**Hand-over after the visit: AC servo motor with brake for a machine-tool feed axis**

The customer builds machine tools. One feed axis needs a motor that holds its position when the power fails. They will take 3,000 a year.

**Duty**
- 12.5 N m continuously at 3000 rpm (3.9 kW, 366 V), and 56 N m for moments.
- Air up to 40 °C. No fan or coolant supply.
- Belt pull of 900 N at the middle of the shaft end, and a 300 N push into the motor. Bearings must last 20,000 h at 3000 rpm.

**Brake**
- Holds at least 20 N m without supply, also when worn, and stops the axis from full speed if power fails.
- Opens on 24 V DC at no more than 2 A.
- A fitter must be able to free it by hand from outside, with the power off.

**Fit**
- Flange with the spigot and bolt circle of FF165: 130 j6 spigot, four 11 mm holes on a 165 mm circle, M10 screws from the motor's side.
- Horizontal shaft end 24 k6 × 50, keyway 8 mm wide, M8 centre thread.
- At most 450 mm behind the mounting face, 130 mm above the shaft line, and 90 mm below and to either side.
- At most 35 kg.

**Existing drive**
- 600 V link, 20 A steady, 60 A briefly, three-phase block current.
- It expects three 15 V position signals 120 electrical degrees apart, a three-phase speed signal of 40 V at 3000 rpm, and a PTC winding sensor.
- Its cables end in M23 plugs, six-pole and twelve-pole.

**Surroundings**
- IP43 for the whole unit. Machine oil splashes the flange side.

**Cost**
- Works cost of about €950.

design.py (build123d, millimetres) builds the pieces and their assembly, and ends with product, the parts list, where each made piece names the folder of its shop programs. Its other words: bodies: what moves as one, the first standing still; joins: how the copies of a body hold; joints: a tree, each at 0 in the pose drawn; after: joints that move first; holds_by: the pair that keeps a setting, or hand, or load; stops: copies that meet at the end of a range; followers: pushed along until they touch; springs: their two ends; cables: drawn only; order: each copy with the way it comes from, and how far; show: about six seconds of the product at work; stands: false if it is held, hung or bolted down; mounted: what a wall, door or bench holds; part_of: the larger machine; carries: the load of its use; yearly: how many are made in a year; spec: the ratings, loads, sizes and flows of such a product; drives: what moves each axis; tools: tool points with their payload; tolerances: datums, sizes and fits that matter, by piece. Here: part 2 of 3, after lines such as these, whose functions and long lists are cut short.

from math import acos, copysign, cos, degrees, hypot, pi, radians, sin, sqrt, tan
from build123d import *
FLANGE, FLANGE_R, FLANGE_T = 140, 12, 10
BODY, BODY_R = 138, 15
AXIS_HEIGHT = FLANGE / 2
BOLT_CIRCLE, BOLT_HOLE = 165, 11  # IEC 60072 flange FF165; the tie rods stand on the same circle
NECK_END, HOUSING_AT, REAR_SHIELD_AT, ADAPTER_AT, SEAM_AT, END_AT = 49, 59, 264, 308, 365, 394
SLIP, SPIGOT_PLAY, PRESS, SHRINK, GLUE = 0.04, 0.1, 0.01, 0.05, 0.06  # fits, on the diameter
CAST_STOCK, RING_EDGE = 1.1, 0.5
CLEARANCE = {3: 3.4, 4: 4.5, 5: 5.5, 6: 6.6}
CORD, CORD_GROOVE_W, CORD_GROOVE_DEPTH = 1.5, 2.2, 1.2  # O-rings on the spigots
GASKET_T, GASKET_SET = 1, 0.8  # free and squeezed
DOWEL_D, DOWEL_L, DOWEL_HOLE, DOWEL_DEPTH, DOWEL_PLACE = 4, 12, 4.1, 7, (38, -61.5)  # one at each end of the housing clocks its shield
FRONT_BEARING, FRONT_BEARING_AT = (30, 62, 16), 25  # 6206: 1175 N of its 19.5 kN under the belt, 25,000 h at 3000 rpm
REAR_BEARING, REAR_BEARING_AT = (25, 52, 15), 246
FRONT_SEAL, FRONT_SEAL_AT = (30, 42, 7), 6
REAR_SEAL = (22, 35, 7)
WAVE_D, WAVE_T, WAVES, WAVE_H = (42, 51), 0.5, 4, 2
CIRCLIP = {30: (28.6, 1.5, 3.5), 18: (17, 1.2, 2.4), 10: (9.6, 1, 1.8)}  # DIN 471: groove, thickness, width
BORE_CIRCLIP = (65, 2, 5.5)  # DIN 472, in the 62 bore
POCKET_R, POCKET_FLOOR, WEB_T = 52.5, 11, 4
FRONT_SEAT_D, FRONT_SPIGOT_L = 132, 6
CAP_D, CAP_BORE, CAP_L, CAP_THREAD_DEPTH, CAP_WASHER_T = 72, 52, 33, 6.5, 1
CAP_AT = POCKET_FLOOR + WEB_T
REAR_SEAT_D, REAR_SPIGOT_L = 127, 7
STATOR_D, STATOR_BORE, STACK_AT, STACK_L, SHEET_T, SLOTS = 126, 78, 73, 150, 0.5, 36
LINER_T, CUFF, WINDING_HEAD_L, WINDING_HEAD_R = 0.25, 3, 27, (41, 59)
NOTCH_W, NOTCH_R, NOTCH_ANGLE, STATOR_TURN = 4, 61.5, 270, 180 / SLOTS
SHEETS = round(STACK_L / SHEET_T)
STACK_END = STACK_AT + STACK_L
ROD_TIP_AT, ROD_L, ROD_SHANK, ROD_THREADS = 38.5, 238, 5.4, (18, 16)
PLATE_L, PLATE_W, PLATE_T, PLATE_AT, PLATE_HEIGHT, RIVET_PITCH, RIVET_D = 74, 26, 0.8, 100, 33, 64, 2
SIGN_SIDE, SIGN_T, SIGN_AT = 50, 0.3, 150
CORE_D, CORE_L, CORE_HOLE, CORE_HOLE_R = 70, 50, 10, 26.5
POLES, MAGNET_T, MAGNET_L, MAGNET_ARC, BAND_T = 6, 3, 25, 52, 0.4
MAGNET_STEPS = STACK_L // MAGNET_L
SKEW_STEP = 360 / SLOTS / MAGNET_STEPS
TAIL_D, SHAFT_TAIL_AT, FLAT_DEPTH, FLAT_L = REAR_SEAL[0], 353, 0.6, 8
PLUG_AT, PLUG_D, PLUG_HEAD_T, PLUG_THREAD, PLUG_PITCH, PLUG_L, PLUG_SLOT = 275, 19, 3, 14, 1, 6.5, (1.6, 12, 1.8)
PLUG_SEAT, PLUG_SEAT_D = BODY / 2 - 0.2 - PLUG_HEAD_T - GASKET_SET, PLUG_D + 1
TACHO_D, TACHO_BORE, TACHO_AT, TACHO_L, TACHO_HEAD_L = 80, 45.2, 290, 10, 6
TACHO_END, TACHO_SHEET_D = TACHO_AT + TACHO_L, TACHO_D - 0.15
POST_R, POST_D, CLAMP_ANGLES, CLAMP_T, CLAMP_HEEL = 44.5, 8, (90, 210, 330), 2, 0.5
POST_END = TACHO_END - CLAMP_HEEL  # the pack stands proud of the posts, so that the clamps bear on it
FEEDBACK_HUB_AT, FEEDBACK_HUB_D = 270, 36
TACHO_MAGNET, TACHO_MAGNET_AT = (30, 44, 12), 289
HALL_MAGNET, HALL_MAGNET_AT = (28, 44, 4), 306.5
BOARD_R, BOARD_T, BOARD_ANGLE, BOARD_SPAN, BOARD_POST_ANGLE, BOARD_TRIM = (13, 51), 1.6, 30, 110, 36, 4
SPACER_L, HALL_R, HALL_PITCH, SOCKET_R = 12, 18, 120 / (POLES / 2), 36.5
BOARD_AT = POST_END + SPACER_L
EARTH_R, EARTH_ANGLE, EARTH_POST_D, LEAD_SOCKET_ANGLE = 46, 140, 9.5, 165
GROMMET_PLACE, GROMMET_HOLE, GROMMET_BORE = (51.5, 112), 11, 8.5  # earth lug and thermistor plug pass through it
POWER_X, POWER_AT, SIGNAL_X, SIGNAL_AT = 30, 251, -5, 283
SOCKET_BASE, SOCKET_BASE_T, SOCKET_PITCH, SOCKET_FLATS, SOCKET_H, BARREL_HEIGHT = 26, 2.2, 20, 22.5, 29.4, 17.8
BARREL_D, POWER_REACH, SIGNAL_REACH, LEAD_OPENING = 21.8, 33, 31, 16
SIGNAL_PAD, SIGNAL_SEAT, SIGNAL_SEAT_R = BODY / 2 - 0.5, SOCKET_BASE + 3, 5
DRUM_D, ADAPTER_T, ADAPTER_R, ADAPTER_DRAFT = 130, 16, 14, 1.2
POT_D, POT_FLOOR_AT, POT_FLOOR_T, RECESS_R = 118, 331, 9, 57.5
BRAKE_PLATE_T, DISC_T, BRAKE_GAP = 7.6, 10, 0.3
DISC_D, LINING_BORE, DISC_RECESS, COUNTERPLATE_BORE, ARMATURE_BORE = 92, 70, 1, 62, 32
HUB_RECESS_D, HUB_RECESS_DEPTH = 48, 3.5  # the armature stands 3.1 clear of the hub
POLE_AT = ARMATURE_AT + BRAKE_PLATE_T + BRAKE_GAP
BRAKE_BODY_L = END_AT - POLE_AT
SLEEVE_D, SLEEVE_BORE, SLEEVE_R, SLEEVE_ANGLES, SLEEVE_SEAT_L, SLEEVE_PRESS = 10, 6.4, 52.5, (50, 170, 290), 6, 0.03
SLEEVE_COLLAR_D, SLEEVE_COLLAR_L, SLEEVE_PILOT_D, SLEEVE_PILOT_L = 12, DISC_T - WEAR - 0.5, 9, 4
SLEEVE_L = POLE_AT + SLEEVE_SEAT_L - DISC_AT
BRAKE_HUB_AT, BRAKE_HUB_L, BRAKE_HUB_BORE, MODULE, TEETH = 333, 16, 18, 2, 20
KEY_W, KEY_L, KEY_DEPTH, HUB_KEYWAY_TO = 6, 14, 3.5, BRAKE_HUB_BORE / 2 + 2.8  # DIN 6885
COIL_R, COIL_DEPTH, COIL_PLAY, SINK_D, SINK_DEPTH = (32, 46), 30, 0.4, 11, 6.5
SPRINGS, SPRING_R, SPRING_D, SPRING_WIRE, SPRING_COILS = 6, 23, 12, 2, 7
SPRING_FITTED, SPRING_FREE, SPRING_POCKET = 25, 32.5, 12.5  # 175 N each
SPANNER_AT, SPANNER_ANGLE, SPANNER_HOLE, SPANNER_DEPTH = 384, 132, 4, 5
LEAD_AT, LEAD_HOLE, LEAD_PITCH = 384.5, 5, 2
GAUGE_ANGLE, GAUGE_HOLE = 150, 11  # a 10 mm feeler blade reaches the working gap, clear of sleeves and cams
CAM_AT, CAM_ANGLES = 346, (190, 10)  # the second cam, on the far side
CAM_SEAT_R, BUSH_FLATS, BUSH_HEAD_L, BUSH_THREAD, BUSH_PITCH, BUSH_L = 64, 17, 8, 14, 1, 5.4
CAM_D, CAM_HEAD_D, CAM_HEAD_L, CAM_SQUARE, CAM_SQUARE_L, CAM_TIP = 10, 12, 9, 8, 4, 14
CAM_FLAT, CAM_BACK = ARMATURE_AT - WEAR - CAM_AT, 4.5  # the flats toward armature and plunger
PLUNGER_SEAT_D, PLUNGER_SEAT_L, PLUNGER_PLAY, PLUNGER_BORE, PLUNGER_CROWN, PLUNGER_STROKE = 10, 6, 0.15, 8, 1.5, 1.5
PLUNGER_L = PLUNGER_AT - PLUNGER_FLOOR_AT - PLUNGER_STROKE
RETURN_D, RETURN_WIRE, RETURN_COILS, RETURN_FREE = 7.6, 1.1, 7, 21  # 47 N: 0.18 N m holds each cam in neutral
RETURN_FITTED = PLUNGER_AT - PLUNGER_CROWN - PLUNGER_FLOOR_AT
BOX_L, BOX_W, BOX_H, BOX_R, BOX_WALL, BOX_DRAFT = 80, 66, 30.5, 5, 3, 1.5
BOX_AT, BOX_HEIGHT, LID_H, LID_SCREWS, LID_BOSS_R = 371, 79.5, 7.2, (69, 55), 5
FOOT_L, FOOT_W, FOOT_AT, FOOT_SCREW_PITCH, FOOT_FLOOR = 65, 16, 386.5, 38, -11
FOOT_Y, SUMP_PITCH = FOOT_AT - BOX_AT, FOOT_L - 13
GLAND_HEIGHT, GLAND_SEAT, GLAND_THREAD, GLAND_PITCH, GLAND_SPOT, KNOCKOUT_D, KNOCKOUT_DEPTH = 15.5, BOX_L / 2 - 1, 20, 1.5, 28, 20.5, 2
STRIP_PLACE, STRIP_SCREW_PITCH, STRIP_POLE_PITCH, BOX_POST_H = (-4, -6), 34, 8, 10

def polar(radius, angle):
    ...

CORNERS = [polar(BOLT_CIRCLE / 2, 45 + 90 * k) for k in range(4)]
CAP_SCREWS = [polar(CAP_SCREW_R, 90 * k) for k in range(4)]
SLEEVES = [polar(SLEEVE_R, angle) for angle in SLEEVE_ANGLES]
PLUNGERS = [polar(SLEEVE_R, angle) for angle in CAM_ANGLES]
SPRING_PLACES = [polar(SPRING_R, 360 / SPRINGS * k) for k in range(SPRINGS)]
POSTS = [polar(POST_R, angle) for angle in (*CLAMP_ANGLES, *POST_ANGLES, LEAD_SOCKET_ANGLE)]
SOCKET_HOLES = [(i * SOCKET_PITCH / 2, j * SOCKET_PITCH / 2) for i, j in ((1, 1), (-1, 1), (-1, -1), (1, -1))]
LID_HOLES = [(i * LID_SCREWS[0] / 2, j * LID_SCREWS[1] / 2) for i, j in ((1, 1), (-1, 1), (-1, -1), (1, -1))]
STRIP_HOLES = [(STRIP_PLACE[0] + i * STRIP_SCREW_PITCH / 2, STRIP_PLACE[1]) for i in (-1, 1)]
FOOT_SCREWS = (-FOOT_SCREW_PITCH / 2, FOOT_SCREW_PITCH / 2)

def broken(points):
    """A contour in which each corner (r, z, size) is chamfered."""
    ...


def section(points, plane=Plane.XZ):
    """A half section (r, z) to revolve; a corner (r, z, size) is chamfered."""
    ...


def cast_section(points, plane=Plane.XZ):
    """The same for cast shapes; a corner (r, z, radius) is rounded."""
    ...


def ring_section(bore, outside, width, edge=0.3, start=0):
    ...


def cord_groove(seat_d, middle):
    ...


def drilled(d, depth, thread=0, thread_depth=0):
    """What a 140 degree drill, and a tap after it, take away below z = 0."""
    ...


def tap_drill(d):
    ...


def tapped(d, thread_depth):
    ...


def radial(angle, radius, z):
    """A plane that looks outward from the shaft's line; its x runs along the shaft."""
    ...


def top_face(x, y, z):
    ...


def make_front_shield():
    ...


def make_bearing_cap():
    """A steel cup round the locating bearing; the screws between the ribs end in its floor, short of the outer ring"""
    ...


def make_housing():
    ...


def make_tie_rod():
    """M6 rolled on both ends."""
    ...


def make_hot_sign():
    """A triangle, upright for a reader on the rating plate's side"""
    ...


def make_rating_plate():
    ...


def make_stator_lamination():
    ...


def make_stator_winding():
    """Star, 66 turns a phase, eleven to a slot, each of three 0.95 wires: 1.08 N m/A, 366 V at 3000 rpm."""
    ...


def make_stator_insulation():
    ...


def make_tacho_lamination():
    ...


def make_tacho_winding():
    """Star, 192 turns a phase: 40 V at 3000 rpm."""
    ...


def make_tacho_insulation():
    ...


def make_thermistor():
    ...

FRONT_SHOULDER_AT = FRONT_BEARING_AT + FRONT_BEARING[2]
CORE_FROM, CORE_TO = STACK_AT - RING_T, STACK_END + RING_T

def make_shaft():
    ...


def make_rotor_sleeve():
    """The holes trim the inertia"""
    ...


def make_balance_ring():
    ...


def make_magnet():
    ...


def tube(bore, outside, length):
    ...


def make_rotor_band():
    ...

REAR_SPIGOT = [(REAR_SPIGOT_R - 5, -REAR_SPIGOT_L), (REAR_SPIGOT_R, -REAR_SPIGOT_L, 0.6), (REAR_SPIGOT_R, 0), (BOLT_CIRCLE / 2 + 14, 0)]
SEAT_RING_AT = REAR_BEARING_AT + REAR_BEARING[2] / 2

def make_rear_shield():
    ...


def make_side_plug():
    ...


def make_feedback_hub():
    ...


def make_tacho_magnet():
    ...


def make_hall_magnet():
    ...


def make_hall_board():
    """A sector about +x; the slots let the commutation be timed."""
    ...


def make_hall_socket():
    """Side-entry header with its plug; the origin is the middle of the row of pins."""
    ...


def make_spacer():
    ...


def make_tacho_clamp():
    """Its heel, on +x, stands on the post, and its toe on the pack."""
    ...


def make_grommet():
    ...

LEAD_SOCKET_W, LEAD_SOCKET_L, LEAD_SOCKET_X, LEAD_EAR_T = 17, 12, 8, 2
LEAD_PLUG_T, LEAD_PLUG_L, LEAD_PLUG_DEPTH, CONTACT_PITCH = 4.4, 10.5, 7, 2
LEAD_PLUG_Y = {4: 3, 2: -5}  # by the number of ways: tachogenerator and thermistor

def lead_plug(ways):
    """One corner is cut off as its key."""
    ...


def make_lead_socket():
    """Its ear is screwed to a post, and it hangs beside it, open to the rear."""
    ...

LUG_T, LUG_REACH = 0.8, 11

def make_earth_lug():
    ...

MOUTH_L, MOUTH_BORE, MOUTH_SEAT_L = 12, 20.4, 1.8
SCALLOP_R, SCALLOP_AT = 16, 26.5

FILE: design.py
BARREL_SEAT, BARREL_SPIGOT_D, BARREL_TIP, BARREL_BORE, CARRIER_AT = 7, 18, 0.5, 14.4, 12
LATCH_AT, LATCH_WIRE, BARREL_SEAL_AT, BARREL_CORD, BARREL_KEY = 2.2, 0.8, 4.6, 1, (3, 10.2, 1)


def make_connector_elbow():
    """Flange and column; it is screwed down before its barrel goes in, and the leads come out through it."""
    axis, bore = Plane.YZ.shift_origin((0, 0, BARREL_HEIGHT)), BARREL_SPIGOT_D / 2
    width, reach, length = BARREL_KEY
    with BuildPart() as elbow:
        with BuildSketch():
            RectangleRounded(SOCKET_BASE, SOCKET_BASE, 2.5)
            with Locations(*SOCKET_HOLES):
                Circle(1.6, mode=Mode.SUBTRACT)
        extrude(amount=SOCKET_BASE_T)
        with BuildSketch():
            Rectangle(SOCKET_FLATS, SOCKET_FLATS)
            with PolarLocations(SCALLOP_AT, 4, 45):
                Circle(SCALLOP_R, mode=Mode.SUBTRACT)
        extrude(amount=SOCKET_H)
        chamfer(elbow.edges().group_by(Axis.Z)[-1], 0.5)
        with BuildSketch(axis.offset(BARREL_SEAT)):
            Circle(BARREL_D / 2)
        extrude(amount=-BARREL_SEAT)
        with BuildSketch(axis.offset(BARREL_SEAT)):
            Circle(BARREL_D / 2 + 0.05)
        extrude(amount=SOCKET_BASE / 2, mode=Mode.SUBTRACT)
        # bore, with a groove for the barrel's ring and a notch for its key, and the shaft for the leads
        start, end, root = LATCH_AT - LATCH_WIRE / 2 - 0.1, LATCH_AT + LATCH_WIRE / 2, bore + LATCH_WIRE / 2
        revolve(section([(0, 0), (bore, 0), (bore, start), (root, start), (root, end), (bore, end), (bore, BARREL_SEAT, 0.4), (bore + 1, BARREL_SEAT), (bore + 1, BARREL_SEAT + 1), (0, BARREL_SEAT + 1)],
                        Plane(axis.origin, x_dir=(0, 1, 0), z_dir=(0, 0, -1))), Axis(axis.origin, axis.z_dir), mode=Mode.SUBTRACT)
        with Locations((BARREL_SEAT, 0, BARREL_HEIGHT)):
            Box(length + 0.1, width + 0.1, reach + 0.1, align=(Align.MAX, Align.CENTER, Align.MIN), mode=Mode.SUBTRACT)
        Cylinder(LEAD_OPENING / 2, BARREL_HEIGHT - BARREL_D / 2 - 1.5, align=(Align.CENTER, Align.CENTER, Align.MIN), mode=Mode.SUBTRACT)
        with BuildSketch():
            Circle(LEAD_OPENING / 2)
            with Locations((BARREL_TIP, 0)):
                Rectangle(LEAD_OPENING, LEAD_OPENING, align=(Align.MIN, Align.CENTER), mode=Mode.SUBTRACT)
        extrude(amount=BARREL_HEIGHT + BARREL_BORE / 2, mode=Mode.SUBTRACT)
    return elbow.part


def barrel(outside):
    """Along z from the elbow's middle. The leads are crimped outside and go into its carrier from behind; it is then pushed straight in, keyed, until its ring latches."""
    spigot, end, seat = (BARREL_SPIGOT_D - SPIGOT_PLAY) / 2, outside[-1][1], (MOUTH_BORE + SHRINK) / 2
    width, reach, length = BARREL_KEY
    grooves = [(BARREL_SPIGOT_D / 2 - 1.1 * LATCH_WIRE, LATCH_AT - LATCH_WIRE / 2, LATCH_AT + LATCH_WIRE / 2 + 0.1),
               (BARREL_SPIGOT_D / 2 - 0.8 * BARREL_CORD, BARREL_SEAL_AT - 0.7 * BARREL_CORD, BARREL_SEAL_AT + 0.7 * BARREL_CORD)]
    with BuildPart() as shell:
        revolve(section([(0, CARRIER_AT), (BARREL_BORE / 2, CARRIER_AT), (BARREL_BORE / 2, BARREL_TIP, 0.3), (spigot, BARREL_TIP, 0.4), (spigot, BARREL_SEAT),
                         (BARREL_D / 2, BARREL_SEAT), *outside, (seat, end), (seat, end + MOUTH_SEAT_L), (0, end + MOUTH_SEAT_L)]), Axis.Z)
        for root, start, stop in grooves:
            revolve(section([(root, start), (spigot + 1, start), (spigot + 1, stop), (root, stop)]), Axis.Z, mode=Mode.SUBTRACT)
        with Locations((0, reach, BARREL_SEAT)):
            Box(width, reach - spigot + 0.5, length, align=(Align.CENTER, Align.MAX, Align.MAX))
    return shell.part


def make_barrel_ring():
    """An open ring of spring wire, half in the barrel and half in the elbow"""
    with BuildPart() as ring:
        with BuildSketch(Plane.XZ):
            with Locations((BARREL_SPIGOT_D / 2, 0)):
                Circle(LATCH_WIRE / 2)
        revolve(axis=Axis.Z, revolution_arc=335)
    return ring.part


def make_power_barrel():
    return barrel([(BARREL_D / 2, 16.5), (12.25, 16.5, 0.4), (12.25, POWER_REACH - MOUTH_L)])


def make_signal_barrel():
    return barrel([(BARREL_D / 2, 12), (11.4, 12), (11.4, 15.5), (BARREL_D / 2, 15.5), (BARREL_D / 2, 16.3), (11.5, 16.3), (11.5, SIGNAL_REACH - MOUTH_L)])


def make_connector_mouth():
    """The threaded ring, M23 x 1."""
    with BuildPart() as mouth:
        revolve(section([(MOUTH_BORE / 2, 0), (11.8, 0), (11.8, 2), (11, 2), (11, 3), (11.5, 3), (11.5, MOUTH_L, 0.5), (MOUTH_BORE / 2, MOUTH_L, 0.3)]), Axis.Z)
    return mouth.part


POWER_PIN_D, SIGNAL_PIN_D, INSERT_FACE, PIN_L = 2, 1, 4.5, 8.7
POWER_PINS = [(0, 0), *[polar(5.6, 90 + 72 * k) for k in range(5)]]
SIGNAL_PINS = [*[polar(2.4, 90 + 120 * k) for k in range(3)], *[polar(6.2, 90 + 40 * k) for k in range(9)]]


def contact_insert(face, pins, pin_d):
    """Pressed into the threaded ring; the pins are pressed into it."""
    with BuildPart() as insert:
        revolve(section([(0, MOUTH_SEAT_L), ((MOUTH_BORE + SHRINK) / 2, MOUTH_SEAT_L), ((MOUTH_BORE + SHRINK) / 2, face[0][1]), *face]), Axis.Z)
        with Locations(*pins):
            Hole(pin_d / 2 - 0.01)
    return insert.part


def make_power_insert():
    return contact_insert([(9.2, MOUTH_L - 0.5), (9.2, INSERT_FACE), (0, INSERT_FACE)], POWER_PINS, POWER_PIN_D)


def make_signal_insert():
    return contact_insert([(0, INSERT_FACE)], SIGNAL_PINS, SIGNAL_PIN_D)


def contact_pin(d):
    with BuildPart() as pin:
        Cylinder(d / 2, PIN_L, align=(Align.CENTER, Align.CENTER, Align.MIN))
        fillet(pin.edges().group_by(Axis.Z)[-1], 0.4 * d)
    return pin.part


def make_connector_gasket():
    with BuildPart() as gasket:
        with BuildSketch():
            RectangleRounded(SOCKET_BASE - 0.4, SOCKET_BASE - 0.4, 2.5)
            Circle(LEAD_OPENING / 2, mode=Mode.SUBTRACT)
            with Locations(*SOCKET_HOLES):
                Circle(1.6, mode=Mode.SUBTRACT)
        extrude(amount=GASKET_T)
    return gasket.part


# ================================================================ brake
POT_L = SEAM_AT - ADAPTER_AT - 0.2  # the sleeves, not the rim, stop the magnet body
POT_FLOOR = POT_FLOOR_AT - ADAPTER_AT
RECESS_FLOOR = POT_FLOOR - POT_FLOOR_T
POT_THREAD_DEPTH, POT_BOSS_D, POT_BOSS_L, BUSH_SPOT_D = 10, 13, 7, 20
SEAL_FLOOR = POT_FLOOR - REAR_SEAL[2] - 0.5
DRUM_OUTSIDE = [(POT_D / 2 - 1, POT_L), (DRUM_D / 2, POT_L, 0.4), (DRUM_D / 2, ADAPTER_T), (BOLT_CIRCLE / 2 + 14, ADAPTER_T)]
POT_BORE = [(POT_D / 2 + 2, POT_L), (POT_D / 2, POT_L, 0.6), (POT_D / 2, POT_FLOOR), (REAR_SEAL[1] / 2, POT_FLOOR, 0.5), (REAR_SEAL[1] / 2, SEAL_FLOOR), (12.5, SEAL_FLOOR), (12.5, RECESS_FLOOR - 4)]


def adapter_recess():
    """Cast room for the Hall board, round the bosses of the shaft seal and of the blind screw holes"""
    with BuildPart() as recess:
        revolve(cast_section([(0, -12), (RECESS_R + 0.5, -12), (RECESS_R - 0.4, RECESS_FLOOR, 3), (REAR_SEAL[1] / 2 + 6, RECESS_FLOOR, 3),
                              (REAR_SEAL[1] / 2 + 3, RECESS_FLOOR - 2.5), (0, RECESS_FLOOR - 2.5)]), Axis.Z)
        with Locations((0, 0, RECESS_FLOOR - POT_BOSS_L)), Locations(*SLEEVES):
            Cone(POT_BOSS_D / 2, POT_BOSS_D / 2 + 1, POT_BOSS_L + 1, align=(Align.CENTER, Align.CENTER, Align.MIN), mode=Mode.SUBTRACT)
    return recess.part


def make_brake_housing():
    """Adapter plate and drum in one iron casting."""
    with BuildPart() as housing:
        with BuildSketch(Plane.XY.offset(ADAPTER_T)):
            RectangleRounded(FLANGE, FLANGE, ADAPTER_R)
        extrude(amount=-ADAPTER_T, taper=ADAPTER_DRAFT)
        revolve(section([(0, -REAR_SPIGOT_L), *REAR_SPIGOT[:3], (DRUM_D / 2, 0), DRUM_OUTSIDE[1], (0, POT_L)]), Axis.Z)
        revolve(cord_groove(REAR_SEAT_D, -REAR_SPIGOT_L / 2), Axis.Z, mode=Mode.SUBTRACT)
        add(adapter_recess(), mode=Mode.SUBTRACT)
        revolve(section([(0, POT_L + 1), (POT_BORE[0][0], POT_L + 1), *POT_BORE, (0, POT_BORE[-1][1])]), Axis.Z, mode=Mode.SUBTRACT)
        with Locations((0, 0, ADAPTER_T)), Locations(*CORNERS):
            CounterBoreHole(CLEARANCE[6] / 2, SINK_D / 2, SINK_DEPTH)
        with Locations((0, 0, POT_FLOOR)), Locations(*SLEEVES):
            add(tapped(6, POT_THREAD_DEPTH), mode=Mode.SUBTRACT)
        with Locations((0, 0, POT_FLOOR)), Locations(*PLUNGERS):
            Hole(PLUNGER_SEAT_D / 2, PLUNGER_SEAT_L)
        for angle in CAM_ANGLES:
            with Locations(radial(angle, CAM_SEAT_R, CAM_AT - ADAPTER_AT)):
                Cylinder(BUSH_SPOT_D / 2, 3, align=(Align.CENTER, Align.CENTER, Align.MIN), mode=Mode.SUBTRACT)
                Hole(BUSH_THREAD / 2, 8)
        with Locations(radial(GAUGE_ANGLE, DRUM_D / 2, POLE_AT - ADAPTER_AT)):
            Hole(GAUGE_HOLE / 2, 8)
    return housing.part


def brake_plate_outline(outside, bore, notches):
    with BuildSketch() as outline:
        Circle(outside / 2)
        for angle, notch in notches.items():
            with Locations(polar(SLEEVE_R + 5, angle)):
                SlotCenterToCenter(10, notch, rotation=angle, mode=Mode.SUBTRACT)
        fillet([v for v in outline.vertices() if hypot(v.X, v.Y) > outside / 2 - 0.01 and abs(v.Y) > 1], 0.8)
        Circle(bore / 2, mode=Mode.SUBTRACT)
    return outline.sketch


# The plungers clock the counterplate in the pot, and its notches take the sleeves' pilots.
COUNTERPLATE = (POT_D - 0.5, COUNTERPLATE_BORE, dict.fromkeys(SLEEVE_ANGLES, SLEEVE_PILOT_D + 0.3) | dict.fromkeys(CAM_ANGLES, PLUNGER_SEAT_D + 0.3))
ARMATURE = (POT_D - 1.5, ARMATURE_BORE, dict.fromkeys(SLEEVE_ANGLES, SLEEVE_D + 0.3))
HUB_RECESS = [(HUB_RECESS_D / 2 + 2, 0), (HUB_RECESS_D / 2, 0, RING_EDGE), (HUB_RECESS_D / 2, HUB_RECESS_DEPTH), (ARMATURE_BORE / 2 - 1, HUB_RECESS_DEPTH)]


def make_counterplate():
    with BuildPart() as plate:
        extrude(brake_plate_outline(*COUNTERPLATE), BRAKE_PLATE_T)
    return plate.part


def make_armature():
    with BuildPart() as plate:
        extrude(brake_plate_outline(*ARMATURE), BRAKE_PLATE_T)
        revolve(section([*HUB_RECESS, (HUB_RECESS[-1][0], -1), (HUB_RECESS[0][0], -1)]), Axis.Z, mode=Mode.SUBTRACT)
    return plate.part


SLEEVE_OUTSIDE = [(SLEEVE_PILOT_D / 2, -SLEEVE_PILOT_L, 0.7), (SLEEVE_PILOT_D / 2, 0), (SLEEVE_COLLAR_D / 2, 0, 0.2), (SLEEVE_COLLAR_D / 2, SLEEVE_COLLAR_L),
                  ((SLEEVE_D + SLEEVE_PRESS) / 2, SLEEVE_COLLAR_L), ((SLEEVE_D + SLEEVE_PRESS) / 2, SLEEVE_L, 0.3)]


def make_spacer_sleeve():
    """Pressed into the brake body, it sets the working gap; off the motor its collar keeps armature and springs captive"""
    with BuildPart() as sleeve:
        revolve(section([*SLEEVE_OUTSIDE, (SLEEVE_BORE / 2, SLEEVE_L, 0.2), (SLEEVE_BORE / 2, -SLEEVE_PILOT_L, 0.2)]), Axis.Z)
    return sleeve.part


def spline_teeth(play=0.0):
    """Involute teeth, 20 degrees, one on +x; play widens them and lengthens them."""
    pitch = MODULE * TEETH / 2
    base, root, tip = pitch * cos(radians(20)), pitch - 1.25 * MODULE, pitch + MODULE + 3 * play
    involute = lambda r: tan(acos(base / r)) - acos(base / r)
    half = lambda r: degrees((pi * MODULE / 4 + play) / pitch + involute(pitch) - involute(r))
    with BuildSketch() as wheel:
        with BuildLine():
            for k in range(TEETH):
                at = 360 / TEETH * k
                for side in (-1, 1):
                    ThreePointArc(*[polar(r, at + side * half(r)) for r in (base, (base + tip) / 2, tip)])
                    if not play:
                        Line(polar(root, at + side * half(base)), polar(base, at + side * half(base)))
                low = base if play else root
                ThreePointArc(*[polar(tip, at + side * half(tip)) for side in (-1, 0, 1)])
                ThreePointArc(polar(low, at + half(base)), polar(low, at + 180 / TEETH), polar(low, at + 360 / TEETH - half(base)))
        make_face()
    return wheel.sketch


def make_brake_hub():
    with BuildPart() as hub:
        extrude(spline_teeth(), BRAKE_HUB_L, dir=(0, 0, 1))
        revolve(ring_section(BRAKE_HUB_BORE, MODULE * (TEETH + 2) + 0.02, BRAKE_HUB_L, RING_EDGE), Axis.Z, mode=Mode.INTERSECT)
        Box(HUB_KEYWAY_TO, KEY_W, BRAKE_HUB_L, align=(Align.MIN, Align.CENTER, Align.MIN), mode=Mode.SUBTRACT)
    return hub.part


DISC_PLAY = 0.1


def friction_disc_blank(stock=0.0):
    """Pressed, with draft on rim and bore; only the two lining rings rub, and they are turned to size."""
    bore = MODULE * TEETH / 2 * cos(radians(20)) - 0.6
    with BuildPart() as disc:
        revolve(section([(bore, DISC_RECESS), (LINING_BORE / 2 - 1, DISC_RECESS), (LINING_BORE / 2 + stock, -stock), (DISC_D / 2, -stock), (DISC_D / 2 - 0.25, DISC_T + stock),
                         (LINING_BORE / 2 + stock, DISC_T + stock), (LINING_BORE / 2 - 1, DISC_T - DISC_RECESS), (bore + 0.25, DISC_T - DISC_RECESS)]), Axis.Z)
    return disc.part


def make_friction_disc():
    with BuildPart() as disc:
        add(friction_disc_blank())
        extrude(spline_teeth(DISC_PLAY), DISC_T, dir=(0, 0, 1), mode=Mode.SUBTRACT)
    return disc.part


BRAKE_BODY_OUTSIDE = [(POT_D / 2 - SLIP, 0, 0.6), (POT_D / 2 - SLIP, SEAM_AT - POLE_AT), (DRUM_D / 2, SEAM_AT - POLE_AT, 0.4), (DRUM_D / 2, BRAKE_BODY_L, 1)]
FOOT_SPOT, FOOT_SPOT_D, FOOT_THREAD_DEPTH = 61, 6, 8


def make_brake_body():
    with BuildPart() as body:
        revolve(section([(0, 0), *BRAKE_BODY_OUTSIDE, (0, BRAKE_BODY_L)]), Axis.Z)
        with BuildSketch():  # coil groove
            Circle(COIL_R[1])
            Circle(COIL_R[0], mode=Mode.SUBTRACT)
        extrude(amount=COIL_DEPTH, mode=Mode.SUBTRACT)
        with Locations(*SPRING_PLACES):
            Hole(SPRING_POCKET / 2, SPRING_FITTED - BRAKE_GAP)
        with Locations((0, 0, BRAKE_BODY_L)), Locations(*SLEEVES):
            CounterBoreHole(CLEARANCE[6] / 2, SINK_D / 2, SINK_DEPTH)
        with Locations(*SLEEVES):
            Hole(SLEEVE_D / 2, SLEEVE_SEAT_L)
        with Locations(radial(90, DRUM_D / 2, LEAD_AT - POLE_AT)):
            add(drilled(LEAD_HOLE, DRUM_D / 2 - COIL_R[1] + 1), mode=Mode.SUBTRACT)
        for x in FOOT_SCREWS:
            with Locations(top_face(x, FOOT_SPOT, FOOT_AT - POLE_AT)):
                Cylinder(FOOT_SPOT_D / 2, 5, align=(Align.CENTER, Align.CENTER, Align.MIN), mode=Mode.SUBTRACT)
                add(tapped(4, FOOT_THREAD_DEPTH), mode=Mode.SUBTRACT)
        with Locations(radial(SPANNER_ANGLE, DRUM_D / 2, SPANNER_AT - POLE_AT)):  # blind, for a hook spanner
            Hole(SPANNER_HOLE / 2, SPANNER_DEPTH)
    return body.part


def make_brake_coil():
    """860 turns of 0.56 wire: 15 ohms, 38 W at 24 V; hot, it pulls 2100 N against the springs' 1050."""
    return tube(2 * (COIL_R[0] + COIL_PLAY), 2 * (COIL_R[1] - COIL_PLAY), COIL_DEPTH - 3)


def make_coil_potting():
    """The resin also fills the play round the coil; only its top is drawn"""
    return tube(2 * COIL_R[0], 2 * COIL_R[1], 2.5)


def make_brake_spring():
    return tube(SPRING_D - 2 * SPRING_WIRE, SPRING_D, SPRING_FITTED)


BUSH_OUTSIDE = [(BUSH_THREAD / 2, -BUSH_L, 0.6), (BUSH_THREAD / 2, -1.5), (BUSH_THREAD / 2 - 0.7, -1.5), (BUSH_THREAD / 2 - 0.7, 0), (BUSH_FLATS / 2 + 2, 0),
                (BUSH_FLATS / 2 + 2, BUSH_HEAD_L - 1.3), (BUSH_FLATS / 2 - 0.2, BUSH_HEAD_L)]


def make_release_bush():
    with BuildPart() as bush:
        with BuildSketch(Plane.XY.offset(-BUSH_L)):
            RegularPolygon(BUSH_FLATS / 2, 6, major_radius=False)
        extrude(amount=BUSH_L + BUSH_HEAD_L)
        revolve(section([(CAM_D / 2, -BUSH_L, 0.3), *BUSH_OUTSIDE, (CAM_D / 2, BUSH_HEAD_L, 0.2)]), Axis.Z, mode=Mode.INTERSECT)
    return bush.part


CAM_HEAD_AT, CAM_FLAT_END = -BUSH_L - 0.05, -BUSH_L + 0.5
CAM_GROOVE = (CIRCLIP[10][0], BUSH_HEAD_L + 0.05, BUSH_HEAD_L + CIRCLIP[10][1] + 0.15)
CAM_CONTOUR = [(0, CAM_HEAD_AT - CAM_HEAD_L), (CAM_HEAD_D / 2, CAM_HEAD_AT - CAM_HEAD_L, 0.5), (CAM_HEAD_D / 2, CAM_HEAD_AT), (CAM_D / 2 - 0.025, CAM_HEAD_AT), (CAM_D / 2 - 0.025, CAM_TIP, 0.4), (0, CAM_TIP)]


def make_release_cam():
    """Turned by a spanner on its square, the edge of one flat lifts the armature."""
    root, start, end = CAM_GROOVE
    with BuildPart() as cam:
        revolve(section(CAM_CONTOUR), Axis.Z)
        revolve(section([(root / 2, start), (root, start), (root, end), (root / 2, end)]), Axis.Z, mode=Mode.SUBTRACT)
        with BuildSketch(Plane.XY.offset(CAM_TIP)):
            Circle(CAM_D)
            Rectangle(CAM_SQUARE, CAM_SQUARE, mode=Mode.SUBTRACT)
        extrude(amount=-CAM_SQUARE_L, mode=Mode.SUBTRACT)
        for flat, side in ((CAM_FLAT, Align.MIN), (-CAM_BACK, Align.MAX)):
            with Locations((flat, 0, CAM_FLAT_END)):
                Box(CAM_HEAD_D, 2 * CAM_HEAD_D, CAM_HEAD_L + 1, align=(side, Align.CENTER, Align.MAX), mode=Mode.SUBTRACT)
    return cam.part


PLUNGER_R = (PLUNGER_SEAT_D - PLUNGER_PLAY) / 2
PLUNGER_CONTOUR = [(0, 0), (PLUNGER_R, 0, 0.3), (PLUNGER_R, PLUNGER_L, 0.3), (PLUNGER_BORE / 2, PLUNGER_L), (PLUNGER_BORE / 2, PLUNGER_CROWN), (0, PLUNGER_CROWN)]


def make_cam_plunger():
    """A cup over its spring, with its crown at z = 0"""
    with BuildPart() as plunger:
        revolve(section(PLUNGER_CONTOUR), Axis.Z)
    return plunger.part


def make_return_spring():
    return tube(RETURN_D - 2 * RETURN_WIRE, RETURN_D, RETURN_FITTED)


def make_gauge_plug():
    """Its head stops it short of the armature; drawn free, a little over its hole"""
    tight, head = GAUGE_HOLE / 2 + 0.2, GAUGE_HOLE / 2 + 2
    with BuildPart() as plug:
        revolve(section([(0, -5), (tight, -5, 0.8), (tight, 0), (head, 0), (head, 2, 0.5), (0, 2)]), Axis.Z)
    return plug.part


# ================================================================ terminal box
SADDLE_R = DRUM_D / 2 + GASKET_SET
LID_THREAD_DEPTH, BOX_THREAD_DEPTH, BOSS_CORE_D, BOSS_CORE_L = 10, 6.5, 5, 17.5
BOSS_CORES = [(x - copysign(0.5, x), y - copysign(0.5, y)) for x, y in LID_HOLES]


def box_opening(plane=Plane.XY, inset=0.0):
    """The room's outline, round the four screw bosses."""
    x, y, boss = BOX_L / 2 - BOX_WALL - inset, BOX_W / 2 - BOX_WALL - inset, LID_BOSS_R + inset
    with BuildSketch(plane) as opening:
        Rectangle(2 * x, 2 * y)
        with GridLocations(LID_SCREWS[0] + 10, LID_SCREWS[1] + 10, 2, 2):
            RectangleRounded(2 * boss + 10, 2 * boss + 10, boss, mode=Mode.SUBTRACT)
        fillet([v for v in opening.vertices() if abs(v.X) > x - 0.01 or abs(v.Y) > y - 0.01], 2 - inset)
    return opening.sketch


def terminal_box_casting():
    """Box and saddle foot; a slide forms the ring of the knockout."""
    with BuildPart() as box:
        with BuildSketch(Plane.XY.offset(BOX_H)):
            RectangleRounded(BOX_L, BOX_W, BOX_R)
        extrude(amount=-BOX_H, taper=BOX_DRAFT)
        fillet(box.edges().group_by(Axis.Z)[0], 1.5)
        with BuildSketch():
            with Locations((0, FOOT_Y)):
                RectangleRounded(FOOT_L, FOOT_W, 1.5)
        extrude(amount=-25, taper=BOX_DRAFT)
        with BuildSketch(Plane.XZ):
            with Locations((0, -BOX_HEIGHT)):
                Circle(SADDLE_R)
        extrude(amount=BOX_W, both=True, mode=Mode.SUBTRACT)
        # room, foot well, gland pad and posts
        extrude(box_opening(Plane.XY.offset(BOX_H)), -(BOX_H - BOX_WALL), taper=BOX_DRAFT, mode=Mode.SUBTRACT)
        with BuildSketch(Plane.XY.offset(BOX_WALL)):
            with Locations((0, FOOT_Y)):
                RectangleRounded(FOOT_L - 6, FOOT_W - 5, 2)
        extrude(amount=FOOT_FLOOR - BOX_WALL, taper=2.5, mode=Mode.SUBTRACT)
        with BuildSketch(Plane.XY.offset(FOOT_FLOOR)):
            with Locations((0, FOOT_Y)), GridLocations(SUMP_PITCH, 0, 2, 1):
                RectangleRounded(5, FOOT_W - 7, 1.5)
        extrude(amount=-4.5, taper=4, mode=Mode.SUBTRACT)
        with BuildSketch(Plane.XY.offset(BOX_WALL - 1)):
            with Locations((BOX_L / 2 - 4.3, 0)):
                Rectangle(5, GLAND_THREAD + 7)
        extrude(amount=BOX_H - BOX_WALL - 1, taper=BOX_DRAFT)
        with Locations(*STRIP_HOLES), Locations((0, 0, BOX_WALL - 1)):
            Cone(3.6, 3.3, BOX_POST_H - BOX_WALL + 1, align=(Align.CENTER, Align.CENTER, Align.MIN))
        # the screw bosses are cored from both ends
        with Locations(*BOSS_CORES):
            Cone(BOSS_CORE_D / 2, BOSS_CORE_D / 2 - 0.5, BOSS_CORE_L, align=(Align.CENTER, Align.CENTER, Align.MIN), mode=Mode.SUBTRACT)
        with Locations((0, 0, BOX_H)), Locations(*LID_HOLES):
            Cone(1.05, tap_drill(3) / 2, 7.5, align=(Align.CENTER, Align.CENTER, Align.MAX), mode=Mode.SUBTRACT)
        with BuildSketch(Plane.XZ.offset(BOX_W / 2 - KNOCKOUT_DEPTH)):
            with Locations((0, GLAND_HEIGHT)):
                Circle(KNOCKOUT_D / 2)
                Circle(KNOCKOUT_D / 2 - 1.5, mode=Mode.SUBTRACT)
        extrude(amount=KNOCKOUT_DEPTH, mode=Mode.SUBTRACT)
    return box.part


def make_terminal_box():
    with BuildPart() as box:
        add(terminal_box_casting())
        with Locations((0, 0, BOX_H)), Locations(*LID_HOLES):
            add(tapped(3, LID_THREAD_DEPTH), mode=Mode.SUBTRACT)
        with Locations((0, 0, BOX_POST_H)), Locations(*STRIP_HOLES):
            add(tapped(3, BOX_THREAD_DEPTH), mode=Mode.SUBTRACT)
        with Locations((0, 0, FOOT_FLOOR)):
            with Locations(*[(x, FOOT_Y) for x in FOOT_SCREWS]):
                Hole(CLEARANCE[4] / 2, 10)
            with Locations((0, LEAD_AT - BOX_AT)):
                Hole(LEAD_HOLE / 2, 10)
        with Locations(Plane.YZ.offset(GLAND_SEAT)), Locations((0, GLAND_HEIGHT)):
            Cylinder(GLAND_SPOT / 2, 3, align=(Align.CENTER, Align.CENTER, Align.MIN), mode=Mode.SUBTRACT)
            Hole(GLAND_THREAD / 2, 9)
    return box.part


LID_SINK = 6.9


def make_box_lid():
    with BuildPart() as lid:
        with BuildSketch():
            RectangleRounded(BOX_L + 0.4, BOX_W + 0.4, BOX_R)
        extrude(amount=LID_H, taper=2)
        fillet(lid.edges().group_by(Axis.Z)[-1], 1.2)
        loft([box_opening(), box_opening(Plane.XY.offset(LID_H - 2.5), 0.4)], mode=Mode.SUBTRACT)
        fillet(lid.faces().filter_by(Axis.Z).sort_by(Axis.Z)[-2].edges(), 1)
        with Locations(*LID_HOLES):
            Cone(CLEARANCE[3] / 2, CLEARANCE[3] / 2 + 0.3, LID_H, align=(Align.CENTER, Align.CENTER, Align.MIN), mode=Mode.SUBTRACT)
            with Locations((0, 0, LID_H)):
                Cone(CLEARANCE[3] / 2, LID_SINK / 2, (LID_SINK - CLEARANCE[3]) / 2, align=(Align.CENTER, Align.CENTER, Align.MAX), mode=Mode.SUBTRACT)
    return lid.part


def make_lid_gasket():
    with BuildPart() as gasket:
        with BuildSketch():
            RectangleRounded(BOX_L, BOX_W, BOX_R)
            add(box_opening(), mode=Mode.SUBTRACT)
            with Locations(*LID_HOLES):
                Circle(CLEARANCE[3] / 2, mode=Mode.SUBTRACT)
        extrude(amount=GASKET_T)
    return gasket.part


FOOT_GASKET_ARC, FOOT_GASKET_W = 56, FOOT_W - 1.5


def make_foot_gasket():
    """Cut flat; it lies curved on the drum, whose axis is z."""
    with BuildPart() as gasket:
        plane = Plane.XZ.rotated((0, 0, 90 - FOOT_GASKET_ARC / 2))
        revolve(section([(DRUM_D / 2, -FOOT_GASKET_W / 2), (DRUM_D / 2 + GASKET_T, -FOOT_GASKET_W / 2), (DRUM_D / 2 + GASKET_T, FOOT_GASKET_W / 2), (DRUM_D / 2, FOOT_GASKET_W / 2)], plane), Axis.Z, FOOT_GASKET_ARC)
        for x in FOOT_SCREWS:
            with Locations(radial(degrees(acos(2 * x / (DRUM_D + GASKET_T))), DRUM_D / 2, 0)):
                Hole(LEAD_HOLE / 2, 3)
        with Locations(radial(90, DRUM_D / 2, LEAD_AT - FOOT_AT)):
            Hole(LEAD_HOLE / 2, 3)
    return gasket.part

def make_gland():
    with BuildPart() as gland:
        with BuildSketch():
            RegularPolygon(12, 6, major_radius=False)
        extrude(amount=5)
        with BuildSketch(Plane.XY.offset(11)):
            RegularPolygon(12, 6, major_radius=False, rotation=15)
        extrude(amount=12)
        revolve(section([(0, 0), (13.6, 0), (13.6, 4.2), (12, 5), (12, 11), (13.2, 12), (13.2, 20), (12, 22), (0, 22)]), Axis.Z, mode=Mode.INTERSECT)
        revolve(cast_section([(0, -8), (GLAND_THREAD / 2, -8), (GLAND_THREAD / 2, 6), (9.2, 6.7), (10, 7.5), (9.2, 8.3), (10, 9), (11.9, 9.8), (11.9, 27.5, 5), (0, 27.5)]), Axis.Z)
        revolve(section([(0, -8), (7, -8), (7, 18), (4.5, 20), (4.5, 24.5), (6.5, 25), (6.5, 27.5), (0, 27.5)]), Axis.Z, mode=Mode.SUBTRACT)
    return gland.part


STRIP_H, STRIP_W, STRIP_EAR_T, STRIP_FLOOR, STRIP_WELL = 15, 16, 2.5, 5, 10
VARISTOR_D, VARISTOR_WIRE, VARISTOR_REACH, VARISTOR_RISE, COIL_LEAD_D = 11.5, 0.8, 11, 9, 1.6
FERRULE_W, FERRULE_L, FERRULE_Y, FERRULE_WIRES = 3, 8, 1, (-0.6, 0.8)  # the coil's lead and the varistor's lie side by side
TERMINALS = [(i * STRIP_POLE_PITCH / 2, j * STRIP_W / 4) for j in (-1, 1) for i in (-1, 1)]


def make_terminal_strip():
    """Each pole has a rear screw for coil and varistor, and a front one that is left free for the supply."""
    with BuildPart() as strip:
        with BuildSketch():
            RectangleRounded(STRIP_SCREW_PITCH + 8, STRIP_W - 6, 2)
            with GridLocations(STRIP_SCREW_PITCH, 0, 2, 1):
                Circle(1.6, mode=Mode.SUBTRACT)
        extrude(amount=STRIP_EAR_T)
        Box(2 * STRIP_POLE_PITCH + 2, STRIP_W, STRIP_H, align=(Align.CENTER, Align.CENTER, Align.MIN))
        with Locations((0, 0, STRIP_FLOOR)), GridLocations(STRIP_POLE_PITCH, 0, 2, 1):
            Box(3.2, STRIP_W, 2.4, align=(Align.CENTER, Align.CENTER, Align.MIN), mode=Mode.SUBTRACT)
        with Locations((0, 0, STRIP_H)), Locations(*TERMINALS):
            CounterBoreHole(3 / 2, 3.1, STRIP_H - STRIP_WELL, STRIP_H - STRIP_FLOOR - 1)
    return strip.part


def make_lead_bush():
    """Seals the leads into the brake body before the coil is potted, and lines their way up through the foot; drawn free, 12 % over its hole"""
    seat, top = DRUM_D / 2 - COIL_R[1], BOX_HEIGHT + FOOT_FLOOR + 1.5 - COIL_R[1]
    tight, free = LEAD_HOLE / 2 + 0.3, LEAD_HOLE / 2 - 0.1
    with BuildPart() as bush:
        revolve(section([(0, 0), (tight, 0, 0.6), (tight, seat - 1), (free, seat), (free, top, 0.3), (0, top)]), Axis.Z)
        with GridLocations(0, LEAD_PITCH, 1, 2):
            Hole(COIL_LEAD_D / 2)
    return bush.part


def make_ferrule():
    """A twin ferrule, as the screw has flattened it"""
    with BuildPart() as ferrule:
        Box(FERRULE_W, FERRULE_L, COIL_LEAD_D, align=(Align.CENTER, Align.MIN, Align.CENTER))
        fillet(ferrule.edges().filter_by(Axis.Y), 0.5)
        with Locations(Plane.XZ), Locations((FERRULE_WIRES[1], 0)):
            Hole(VARISTOR_WIRE / 2)
    return ferrule.part


def make_varistor():
    """The disc stands on two bent leads, whose ends lie at y = 0."""
    with BuildPart() as varistor:
        with Locations(Plane.XZ.shift_origin((0, 0, VARISTOR_RISE)).offset(-VARISTOR_REACH)):
            Cylinder(VARISTOR_D / 2, 3.6)
        fillet(varistor.edges().filter_by(GeomType.CIRCLE), 1.4)
        for x in (-STRIP_POLE_PITCH / 2, STRIP_POLE_PITCH / 2):
            with BuildLine():
                FilletPolyline((x, 0, 0), (x, VARISTOR_REACH, 0), (x, VARISTOR_REACH, VARISTOR_RISE), radius=1.5)
            with BuildSketch(Plane.XZ):
                with Locations((x, 0)):
                    Circle(VARISTOR_WIRE / 2)
            sweep()
    return varistor.part


# ================================================================ standard parts
def shank(d, length):
    return [(0, -length), (d / 2, -length, 0.1 * d + 0.05), (d / 2, 0)]


def cap_screw(d, length):
    head, key = {4: (7, 3), 5: (8.5, 4), 6: (10, 5)}[d]
    with BuildPart() as screw:
        revolve(section([*shank(d, length), (head / 2, 0), (head / 2, d, d / 10), (0, d)]), Axis.Z)
        with BuildSketch(Plane.XY.offset(d)):
            RegularPolygon(key / 2, 6, major_radius=False)
        extrude(amount=-0.55 * d, mode=Mode.SUBTRACT)
    return screw.part


def cross_recess(z, size):
    with BuildPart() as recess:
        with BuildSketch(Plane.XY.offset(z)):
            Rectangle(size, size / 4)
            Rectangle(size / 4, size)
        extrude(amount=-0.4 * size)
    return recess.part


def pan_screw(d, length):
    head, height = {3: (5.6, 2.4), 4: (8, 3.1)}[d]
    with BuildPart() as screw:
        revolve(cast_section([*broken([*shank(d, length), (head / 2, 0)]), (head / 2, height, 0.55 * height), (0, height)]), Axis.Z)
        add(cross_recess(height, d), mode=Mode.SUBTRACT)
    return screw.part


def countersunk_screw(d, length):
    with BuildPart() as screw:
        revolve(section([*shank(d, length)[:2], (d / 2, -0.62 * d), (1.12 * d, 0), (0, 0)]), Axis.Z)
        with BuildSketch():
            RegularPolygon(d / 3, 6, major_radius=False)
        extrude(amount=-0.45 * d, mode=Mode.SUBTRACT)
    return screw.part


def cheese_screw(d, length):
    with BuildPart() as screw:
        revolve(section([*shank(d, length), (0.85 * d, 0), (0.85 * d, 0.66 * d, 0.4), (0, 0.66 * d)]), Axis.Z)
        with Locations((0, 0, 0.66 * d)):
            Box(2 * d, 1.2, 2.8, mode=Mode.SUBTRACT)
    return screw.part


def set_screw(d, length):
    with BuildPart() as screw:
        revolve(section([*shank(d, length), (0, 0)]), Axis.Z)
        with BuildSketch():
            RegularPolygon(d / 4, 6, major_radius=False)
        extrude(amount=-0.39 * length, mode=Mode.SUBTRACT)
    return screw.part


def make_nut():
    with BuildPart() as nut:
        with BuildSketch():
            RegularPolygon(5, 6, major_radius=False)
        extrude(amount=5.2)
        revolve(section([(3, 0), (5, 0), (6, 0.7), (6, 4.5), (5, 5.2), (3, 5.2)]), Axis.Z, mode=Mode.INTERSECT)
    return nut.part


def make_drive_rivet():
    with BuildPart() as rivet:
        revolve(cast_section([(0, -5), (RIVET_D / 2 - 0.2, -5), (RIVET_D / 2 + 0.02, -4.5), (RIVET_D / 2 + 0.02, 0), (2, 0), (2, 1.4, 1.2), (0, 1.4)]), Axis.Z)
    return rivet.part


def bearing_rings(bore, outside, width):
    """Inner ring with its raceway, and outer ring with the ball track and shields."""
    land, track, ball = bore + 0.32 * (outside - bore), (bore + outside) / 4, 0.15 * (outside - bore)
    with BuildPart() as inner:
        revolve(ring_section(bore, land, width), Axis.Z)
        with Locations((0, 0, width / 2)):
            Torus(track, ball + 0.02, mode=Mode.SUBTRACT)
    with BuildPart() as outer:
        lip = outside / 2 - 0.13 * (outside - bore)
        revolve(section([(land / 2 + 0.05, 0.4), (lip, 0.4), (lip, 0), (outside / 2, 0, 0.5), (outside / 2, width, 0.5), (lip, width), (lip, width - 0.4), (land / 2 + 0.05, width - 0.4)]), Axis.Z)
        with Locations((0, 0, width / 2)):
            Torus(track, ball)
    return inner.part, outer.part


def shaft_seal(bore, outside, width):
    """Form AS: back and dust lip at z = 0, the open side at z = width, grease between the lips; they are drawn a little into the shaft."""
    r, big = bore / 2, outside / 2
    with BuildPart() as seal:
        revolve(section([(r - 0.1, 0), (big, 0, 0.4), (big, width, 0.4), (big - 1.5, width), (big - 1.5, 1.5), (r + 2.2, 1.5), (r + 2.2, width - 1), (r + 0.8, width - 1),
                         (r - 0.2, width - 2.2), (r + 1, 2.4), (r + 1, 1.2), (r - 0.1, 0.4)]), Axis.Z)
    return seal.part


def circlip(d):
    groove, thickness, width = CIRCLIP[d]
    with BuildPart() as clip:
        with BuildSketch():
            with Locations((-width / 5, 0)):
                Circle(groove / 2 + 0.8 * width)
            with Locations(*[polar(groove / 2 + 0.6 * width, side * 200 / d ** 0.9) for side in (-1, 1)]):
                Circle(0.65 * width)
                Circle(0.25 * width, mode=Mode.SUBTRACT)
            Circle(groove / 2, mode=Mode.SUBTRACT)
            Rectangle(d, 0.9, align=(Align.MIN, Align.CENTER), mode=Mode.SUBTRACT)
        extrude(amount=thickness)
    return clip.part


def make_cap_circlip():
    groove, thickness, width = BORE_CIRCLIP
    with BuildPart() as clip:
        with BuildSketch():
            Circle(groove / 2)
            with Locations((width / 5, 0)):
                Circle(groove / 2 - 0.8 * width, mode=Mode.SUBTRACT)
            with Locations(*[polar(groove / 2 - 0.8 * width, side * 18) for side in (-1, 1)]):
                Circle(0.6 * width)
                Circle(0.23 * width, mode=Mode.SUBTRACT)
            Rectangle(groove, 12, align=(Align.MIN, Align.CENTER), mode=Mode.SUBTRACT)
        extrude(amount=thickness)
    return clip.part


def o_ring(bore, cord=CORD):
    with BuildPart() as ring:
        Torus((bore + cord) / 2, cord / 2)
    return ring.part


def make_dowel():
    with BuildPart() as dowel:
        revolve(section([(0, 0), (DOWEL_D / 2, 0, 0.4), (DOWEL_D / 2, DOWEL_L, 0.4), (0, DOWEL_L)]), Axis.Z)
    return dowel.part


def make_wave_washer():
    """149 N/mm, squeezed by 1.2: 180 N cold and 150 N hot. It is drawn as fitted, 0.1 into the bearing and into its seat"""
    rise, count = (WAVE_H - WAVE_T) / 2 + 0.1, 12 * WAVES
    rims = [Edge.make_spline([Vector(*polar(d / 2, 360 / count * k), (WAVE_H - WAVE_T) / 2 + rise * cos(radians(30 * k))) for k in range(count)], periodic=True, parameters=list(range(count + 1))) for d in WAVE_D]
    with BuildPart() as washer:
        add(Solid.extrude(Face.make_surface_from_curves(*rims), (0, 0, WAVE_T)))
    return washer.part


def make_key():
    with BuildPart() as key:
        with BuildSketch():
            SlotOverall(KEY_L - 0.1, KEY_W - 0.02)
        extrude(amount=KEY_W)
    return key.part


# ================================================================ places
def station(at, turn=0):
    """On the shaft's line, at a station, turned about it."""
    return Location(Plane((0, at, AXIS_HEIGHT), x_dir=(-1, 0, 0), z_dir=(0, 1, 0))) * Rot(0, 0, turn)


def rearward(at, x, y):
    return station(at) * Pos(x, y)


def frontward(at, x=0, y=0, turn=0):
    return station(at) * Pos(x, y) * Rot(180, 0, turn)


def outward(at, angle, radius):
    return station(at) * Location(radial(angle, radius, 0))


def spot(place, x=0, y=0, z=0):
    return [round(v, 2) for v in (place * Pos(x, y, z)).position]


def way(place):
    return [round(v, 4) for v in place.z_axis.direction]


POWER = Pos(-POWER_X, POWER_AT, AXIS_HEIGHT + BODY / 2 + GASKET_SET)
SIGNAL = Pos(-SIGNAL_X, SIGNAL_AT, AXIS_HEIGHT + SIGNAL_PAD + GASKET_SET)
BARREL = Pos(0, 0, BARREL_HEIGHT) * Rot(0, 90, 90)
POWER_MOUTH = POWER * BARREL * Pos(0, 0, POWER_REACH - MOUTH_L)
SIGNAL_MOUTH = SIGNAL * BARREL * Pos(0, 0, SIGNAL_REACH - MOUTH_L)
BOX = Pos(0, BOX_AT, AXIS_HEIGHT + BOX_HEIGHT)
LID = BOX * Pos(0, 0, BOX_H + GASKET_SET)
STRIP = BOX * Pos(*STRIP_PLACE, BOX_POST_H)
EARTH = station(POST_END, EARTH_ANGLE) * Pos(EARTH_R, 0) * Rot(0, 0, -90)
LEAD_SOCKET = station(POST_END, LEAD_SOCKET_ANGLE) * Pos(POST_R, 0)
TACHO_PLUG, THERMISTOR_PLUG = [LEAD_SOCKET * Pos(LEAD_SOCKET_X, y, LEAD_EAR_T - LEAD_PLUG_DEPTH) for y in LEAD_PLUG_Y.values()]
FERRULES = [STRIP * Pos(x, FERRULE_Y, STRIP_FLOOR + COIL_LEAD_D / 2) for x, _ in TERMINALS[2:]]
CAMS = [outward(CAM_AT, angle, CAM_SEAT_R) for angle in CAM_ANGLES]
PLATE = outward(PLATE_AT, 180, BODY / 2) * Pos(0, PLATE_HEIGHT)
THERMISTOR_ANGLE = GROMMET_PLACE[1] + 17
THERMISTOR = station(STACK_END + WINDING_HEAD_L, THERMISTOR_ANGLE - 90) * Pos(0, sum(WINDING_HEAD_R) / 2 + 0.5)
HALL_SOCKET = station(BOARD_AT + BOARD_T, BOARD_ANGLE) * Pos(SOCKET_R, 0)
WASHER_T, LOCK_WASHER_T = 1.6, 0.5

if __name__ == "__main__":
    stator_lamination, tacho_lamination, magnet = make_stator_lamination(), make_tacho_lamination(), make_magnet()
    rotor_sleeve, balance_ring, tie_rod, nut = make_rotor_sleeve(), make_balance_ring(), make_tie_rod(), make_nut()
    front_inner, front_outer = bearing_rings(*FRONT_BEARING)
    rear_inner, rear_outer = bearing_rings(*REAR_BEARING)
    release_cam, release_bush, mouth = make_release_cam(), make_release_bush(), make_connector_mouth()
    power_pin, signal_pin = contact_pin(POWER_PIN_D), contact_pin(SIGNAL_PIN_D)
    assembly = Compound(children=[
        station(0) * make_front_shield(),  # Front shield-1
        frontward(FRONT_SEAL_AT + FRONT_SEAL[2]) * shaft_seal(*FRONT_SEAL),  # Front seal-1
        station(FRONT_BEARING_AT) * front_outer,  # Front bearing outer-1
        station(FRONT_BEARING_AT) * front_inner,  # Front bearing inner-1
        station(FRONT_BEARING_AT - CIRCLIP[30][1]) * circlip(30),  # Bearing circlip-1
        station(CAP_AT) * make_bearing_cap(),  # Bearing cap-1
        station(FRONT_SHOULDER_AT) * make_cap_circlip(),  # Cap circlip-1
        *[frontward(POCKET_FLOOR, x, y) * tube(5.2, 9, CAP_WASHER_T) for x, y in CAP_SCREWS],  # Sealing washer
        *[frontward(POCKET_FLOOR - CAP_WASHER_T, x, y, 50 + 85 * k) * cheese_screw(5, 10) for k, (x, y) in enumerate(CAP_SCREWS)],  # Cap screw
        station(HOUSING_AT) * make_housing(),  # Housing-1
        *[rearward(at - DOWEL_L / 2, *DOWEL_PLACE) * make_dowel() for at in (HOUSING_AT, REAR_SHIELD_AT)],  # Dowel
        station(HOUSING_AT - FRONT_SPIGOT_L / 2) * o_ring(FRONT_SEAT_D - 2 * CORD),  # Front O ring-1
        *[station(at - REAR_SPIGOT_L / 2) * o_ring(REAR_SEAT_D - 2 * CORD) for at in (REAR_SHIELD_AT, ADAPTER_AT)],  # Rear O ring
        *[rearward(ROD_TIP_AT, x, y) * tie_rod for x, y in CORNERS],  # Tie rod
        *[frontward(NECK_END, x, y) * tube(6.4, 12, WASHER_T) for x, y in CORNERS],  # Rod washer
        *[frontward(NECK_END - WASHER_T, x, y) * nut for x, y in CORNERS],  # Rod nut
        PLATE * make_rating_plate(),  # Rating plate-1
        *[PLATE * Pos(side * RIVET_PITCH / 2, 0, PLATE_T) * make_drive_rivet() for side in (-1, 1)],  # Drive rivet
        outward(SIGN_AT, 90, BODY / 2) * make_hot_sign(),  # Hot sign-1
        *[station(STACK_AT + k * SHEET_T, STATOR_TURN) * stator_lamination for k in range(SHEETS)],  # Stator lamination
        station(STACK_AT, STATOR_TURN) * make_stator_insulation(),  # Stator insulation-1
        station(STACK_AT, STATOR_TURN) * make_stator_winding(),  # Stator winding-1
        THERMISTOR * make_thermistor(),  # Thermistor-1
        station(0) * make_shaft(),  # Shaft-1
        *[station(at) * balance_ring for at in (CORE_FROM, STACK_END)],  # Balance ring
        *[station(at) * rotor_sleeve for at in range(STACK_AT, STACK_END, CORE_L)],  # Rotor sleeve
        *[station(STACK_AT + step * MAGNET_L, 360 / POLES * pole + step * SKEW_STEP) * magnet for step in range(MAGNET_STEPS) for pole in range(POLES)],  # Magnet
        station(STACK_AT + 0.5) * make_rotor_band(),  # Rotor band-1
        station(REAR_BEARING_AT) * rear_inner,  # Rear bearing inner-1
        station(REAR_BEARING_AT) * rear_outer,  # Rear bearing outer-1
        station(REAR_BEARING_AT + REAR_BEARING[2]) * make_wave_washer(),  # Wave washer-1
        station(SEAT_RING_AT) * o_ring(REAR_BEARING[1]),  # Seat O ring-1
        station(REAR_SHIELD_AT) * make_rear_shield(),  # Rear shield-1
        rearward(REAR_SHIELD_AT, *polar(*GROMMET_PLACE)) * make_grommet(),  # Grommet-1
        EARTH * make_earth_lug(),  # Earth lug-1
        EARTH * Pos(0, 0, LUG_T) * tube(4.3, 9, LOCK_WASHER_T),  # Earth washer-1
        EARTH * Pos(0, 0, LUG_T + LOCK_WASHER_T) * pan_screw(4, 10),  # Earth screw-1
        outward(PLUG_AT, 180, PLUG_SEAT) * tube(PLUG_THREAD, PLUG_D - 1, GASKET_T),  # Plug seal-1
        outward(PLUG_AT, 180, PLUG_SEAT + GASKET_SET) * make_side_plug(),  # Side plug-1
        station(FEEDBACK_HUB_AT) * make_feedback_hub(),  # Feedback hub-1
        outward(PLUG_AT, 180, TAIL_D / 2 - FLAT_DEPTH + 8) * set_screw(5, 8),  # Hub set screw-1
        station(TACHO_MAGNET_AT) * make_tacho_magnet(),  # Tacho magnet-1
        station(HALL_MAGNET_AT) * make_hall_magnet(),  # Hall magnet-1
        *[station(TACHO_AT + k * SHEET_T) * tacho_lamination for k in range(round(TACHO_L / SHEET_T))],  # Tacho lamination
        station(TACHO_AT) * make_tacho_insulation(),  # Tacho insulation-1
        station(TACHO_AT) * make_tacho_winding(),  # Tacho winding-1
        *[station(TACHO_END, angle) * Pos(POST_R, 0) * make_tacho_clamp() for angle in CLAMP_ANGLES],  # Tacho clamp
        *[rearward(TACHO_END + CLAMP_T, x, y) * pan_screw(3, 8) for x, y in POSTS[:3]],  # Clamp screw
        *[rearward(POST_END, x, y) * make_spacer() for x, y in POSTS[3:5]],  # Board spacer
        station(BOARD_AT, BOARD_ANGLE) * make_hall_board(),  # Hall board-1
        HALL_SOCKET * make_hall_socket(),  # Hall socket-1
        *[rearward(BOARD_AT + BOARD_T, x, y) * pan_screw(3, 20) for x, y in POSTS[3:5]],  # Board screw
        LEAD_SOCKET * make_lead_socket(),  # Lead socket-1
        LEAD_SOCKET * Pos(0, 0, LEAD_EAR_T) * pan_screw(3, 8),  # Socket screw-1
        TACHO_PLUG * lead_plug(4),  # Tacho plug-1
        THERMISTOR_PLUG * lead_plug(2),  # Thermistor plug-1
        *[place * Pos(0, 0, -GASKET_SET) * make_connector_gasket() for place in (POWER, SIGNAL)],  # Connector gasket
        *[place * make_connector_elbow() for place in (POWER, SIGNAL)],  # Connector elbow
        *[place * BARREL * Pos(0, 0, LATCH_AT) * make_barrel_ring() for place in (POWER, SIGNAL)],  # Barrel ring
        *[place * BARREL * Pos(0, 0, BARREL_SEAL_AT) * o_ring(BARREL_SPIGOT_D - 2 * BARREL_CORD, BARREL_CORD) for place in (POWER, SIGNAL)],  # Barrel O ring
        POWER * BARREL * make_power_barrel(),  # Power barrel-1
        POWER_MOUTH * mouth,  # Power mouth-1
        POWER_MOUTH * make_power_insert(),  # Power insert-1
        *[POWER_MOUTH * Pos(x, y, MOUTH_SEAT_L) * power_pin for x, y in POWER_PINS],  # Power pin
        SIGNAL * BARREL * make_signal_barrel(),  # Signal barrel-1
        SIGNAL_MOUTH * mouth,  # Signal mouth-1
        SIGNAL_MOUTH * make_signal_insert(),  # Signal insert-1
        *[SIGNAL_MOUTH * Pos(x, y, MOUTH_SEAT_L) * signal_pin for x, y in SIGNAL_PINS],  # Signal pin
        *[place * Pos(x, y, SOCKET_BASE_T) * pan_screw(3, 8) for place in (POWER, SIGNAL) for x, y in SOCKET_HOLES],  # Connector screw
        station(ADAPTER_AT) * make_brake_housing(),  # Brake housing-1
        station(ADAPTER_AT + SEAL_FLOOR) * shaft_seal(*REAR_SEAL),  # Rear seal-1
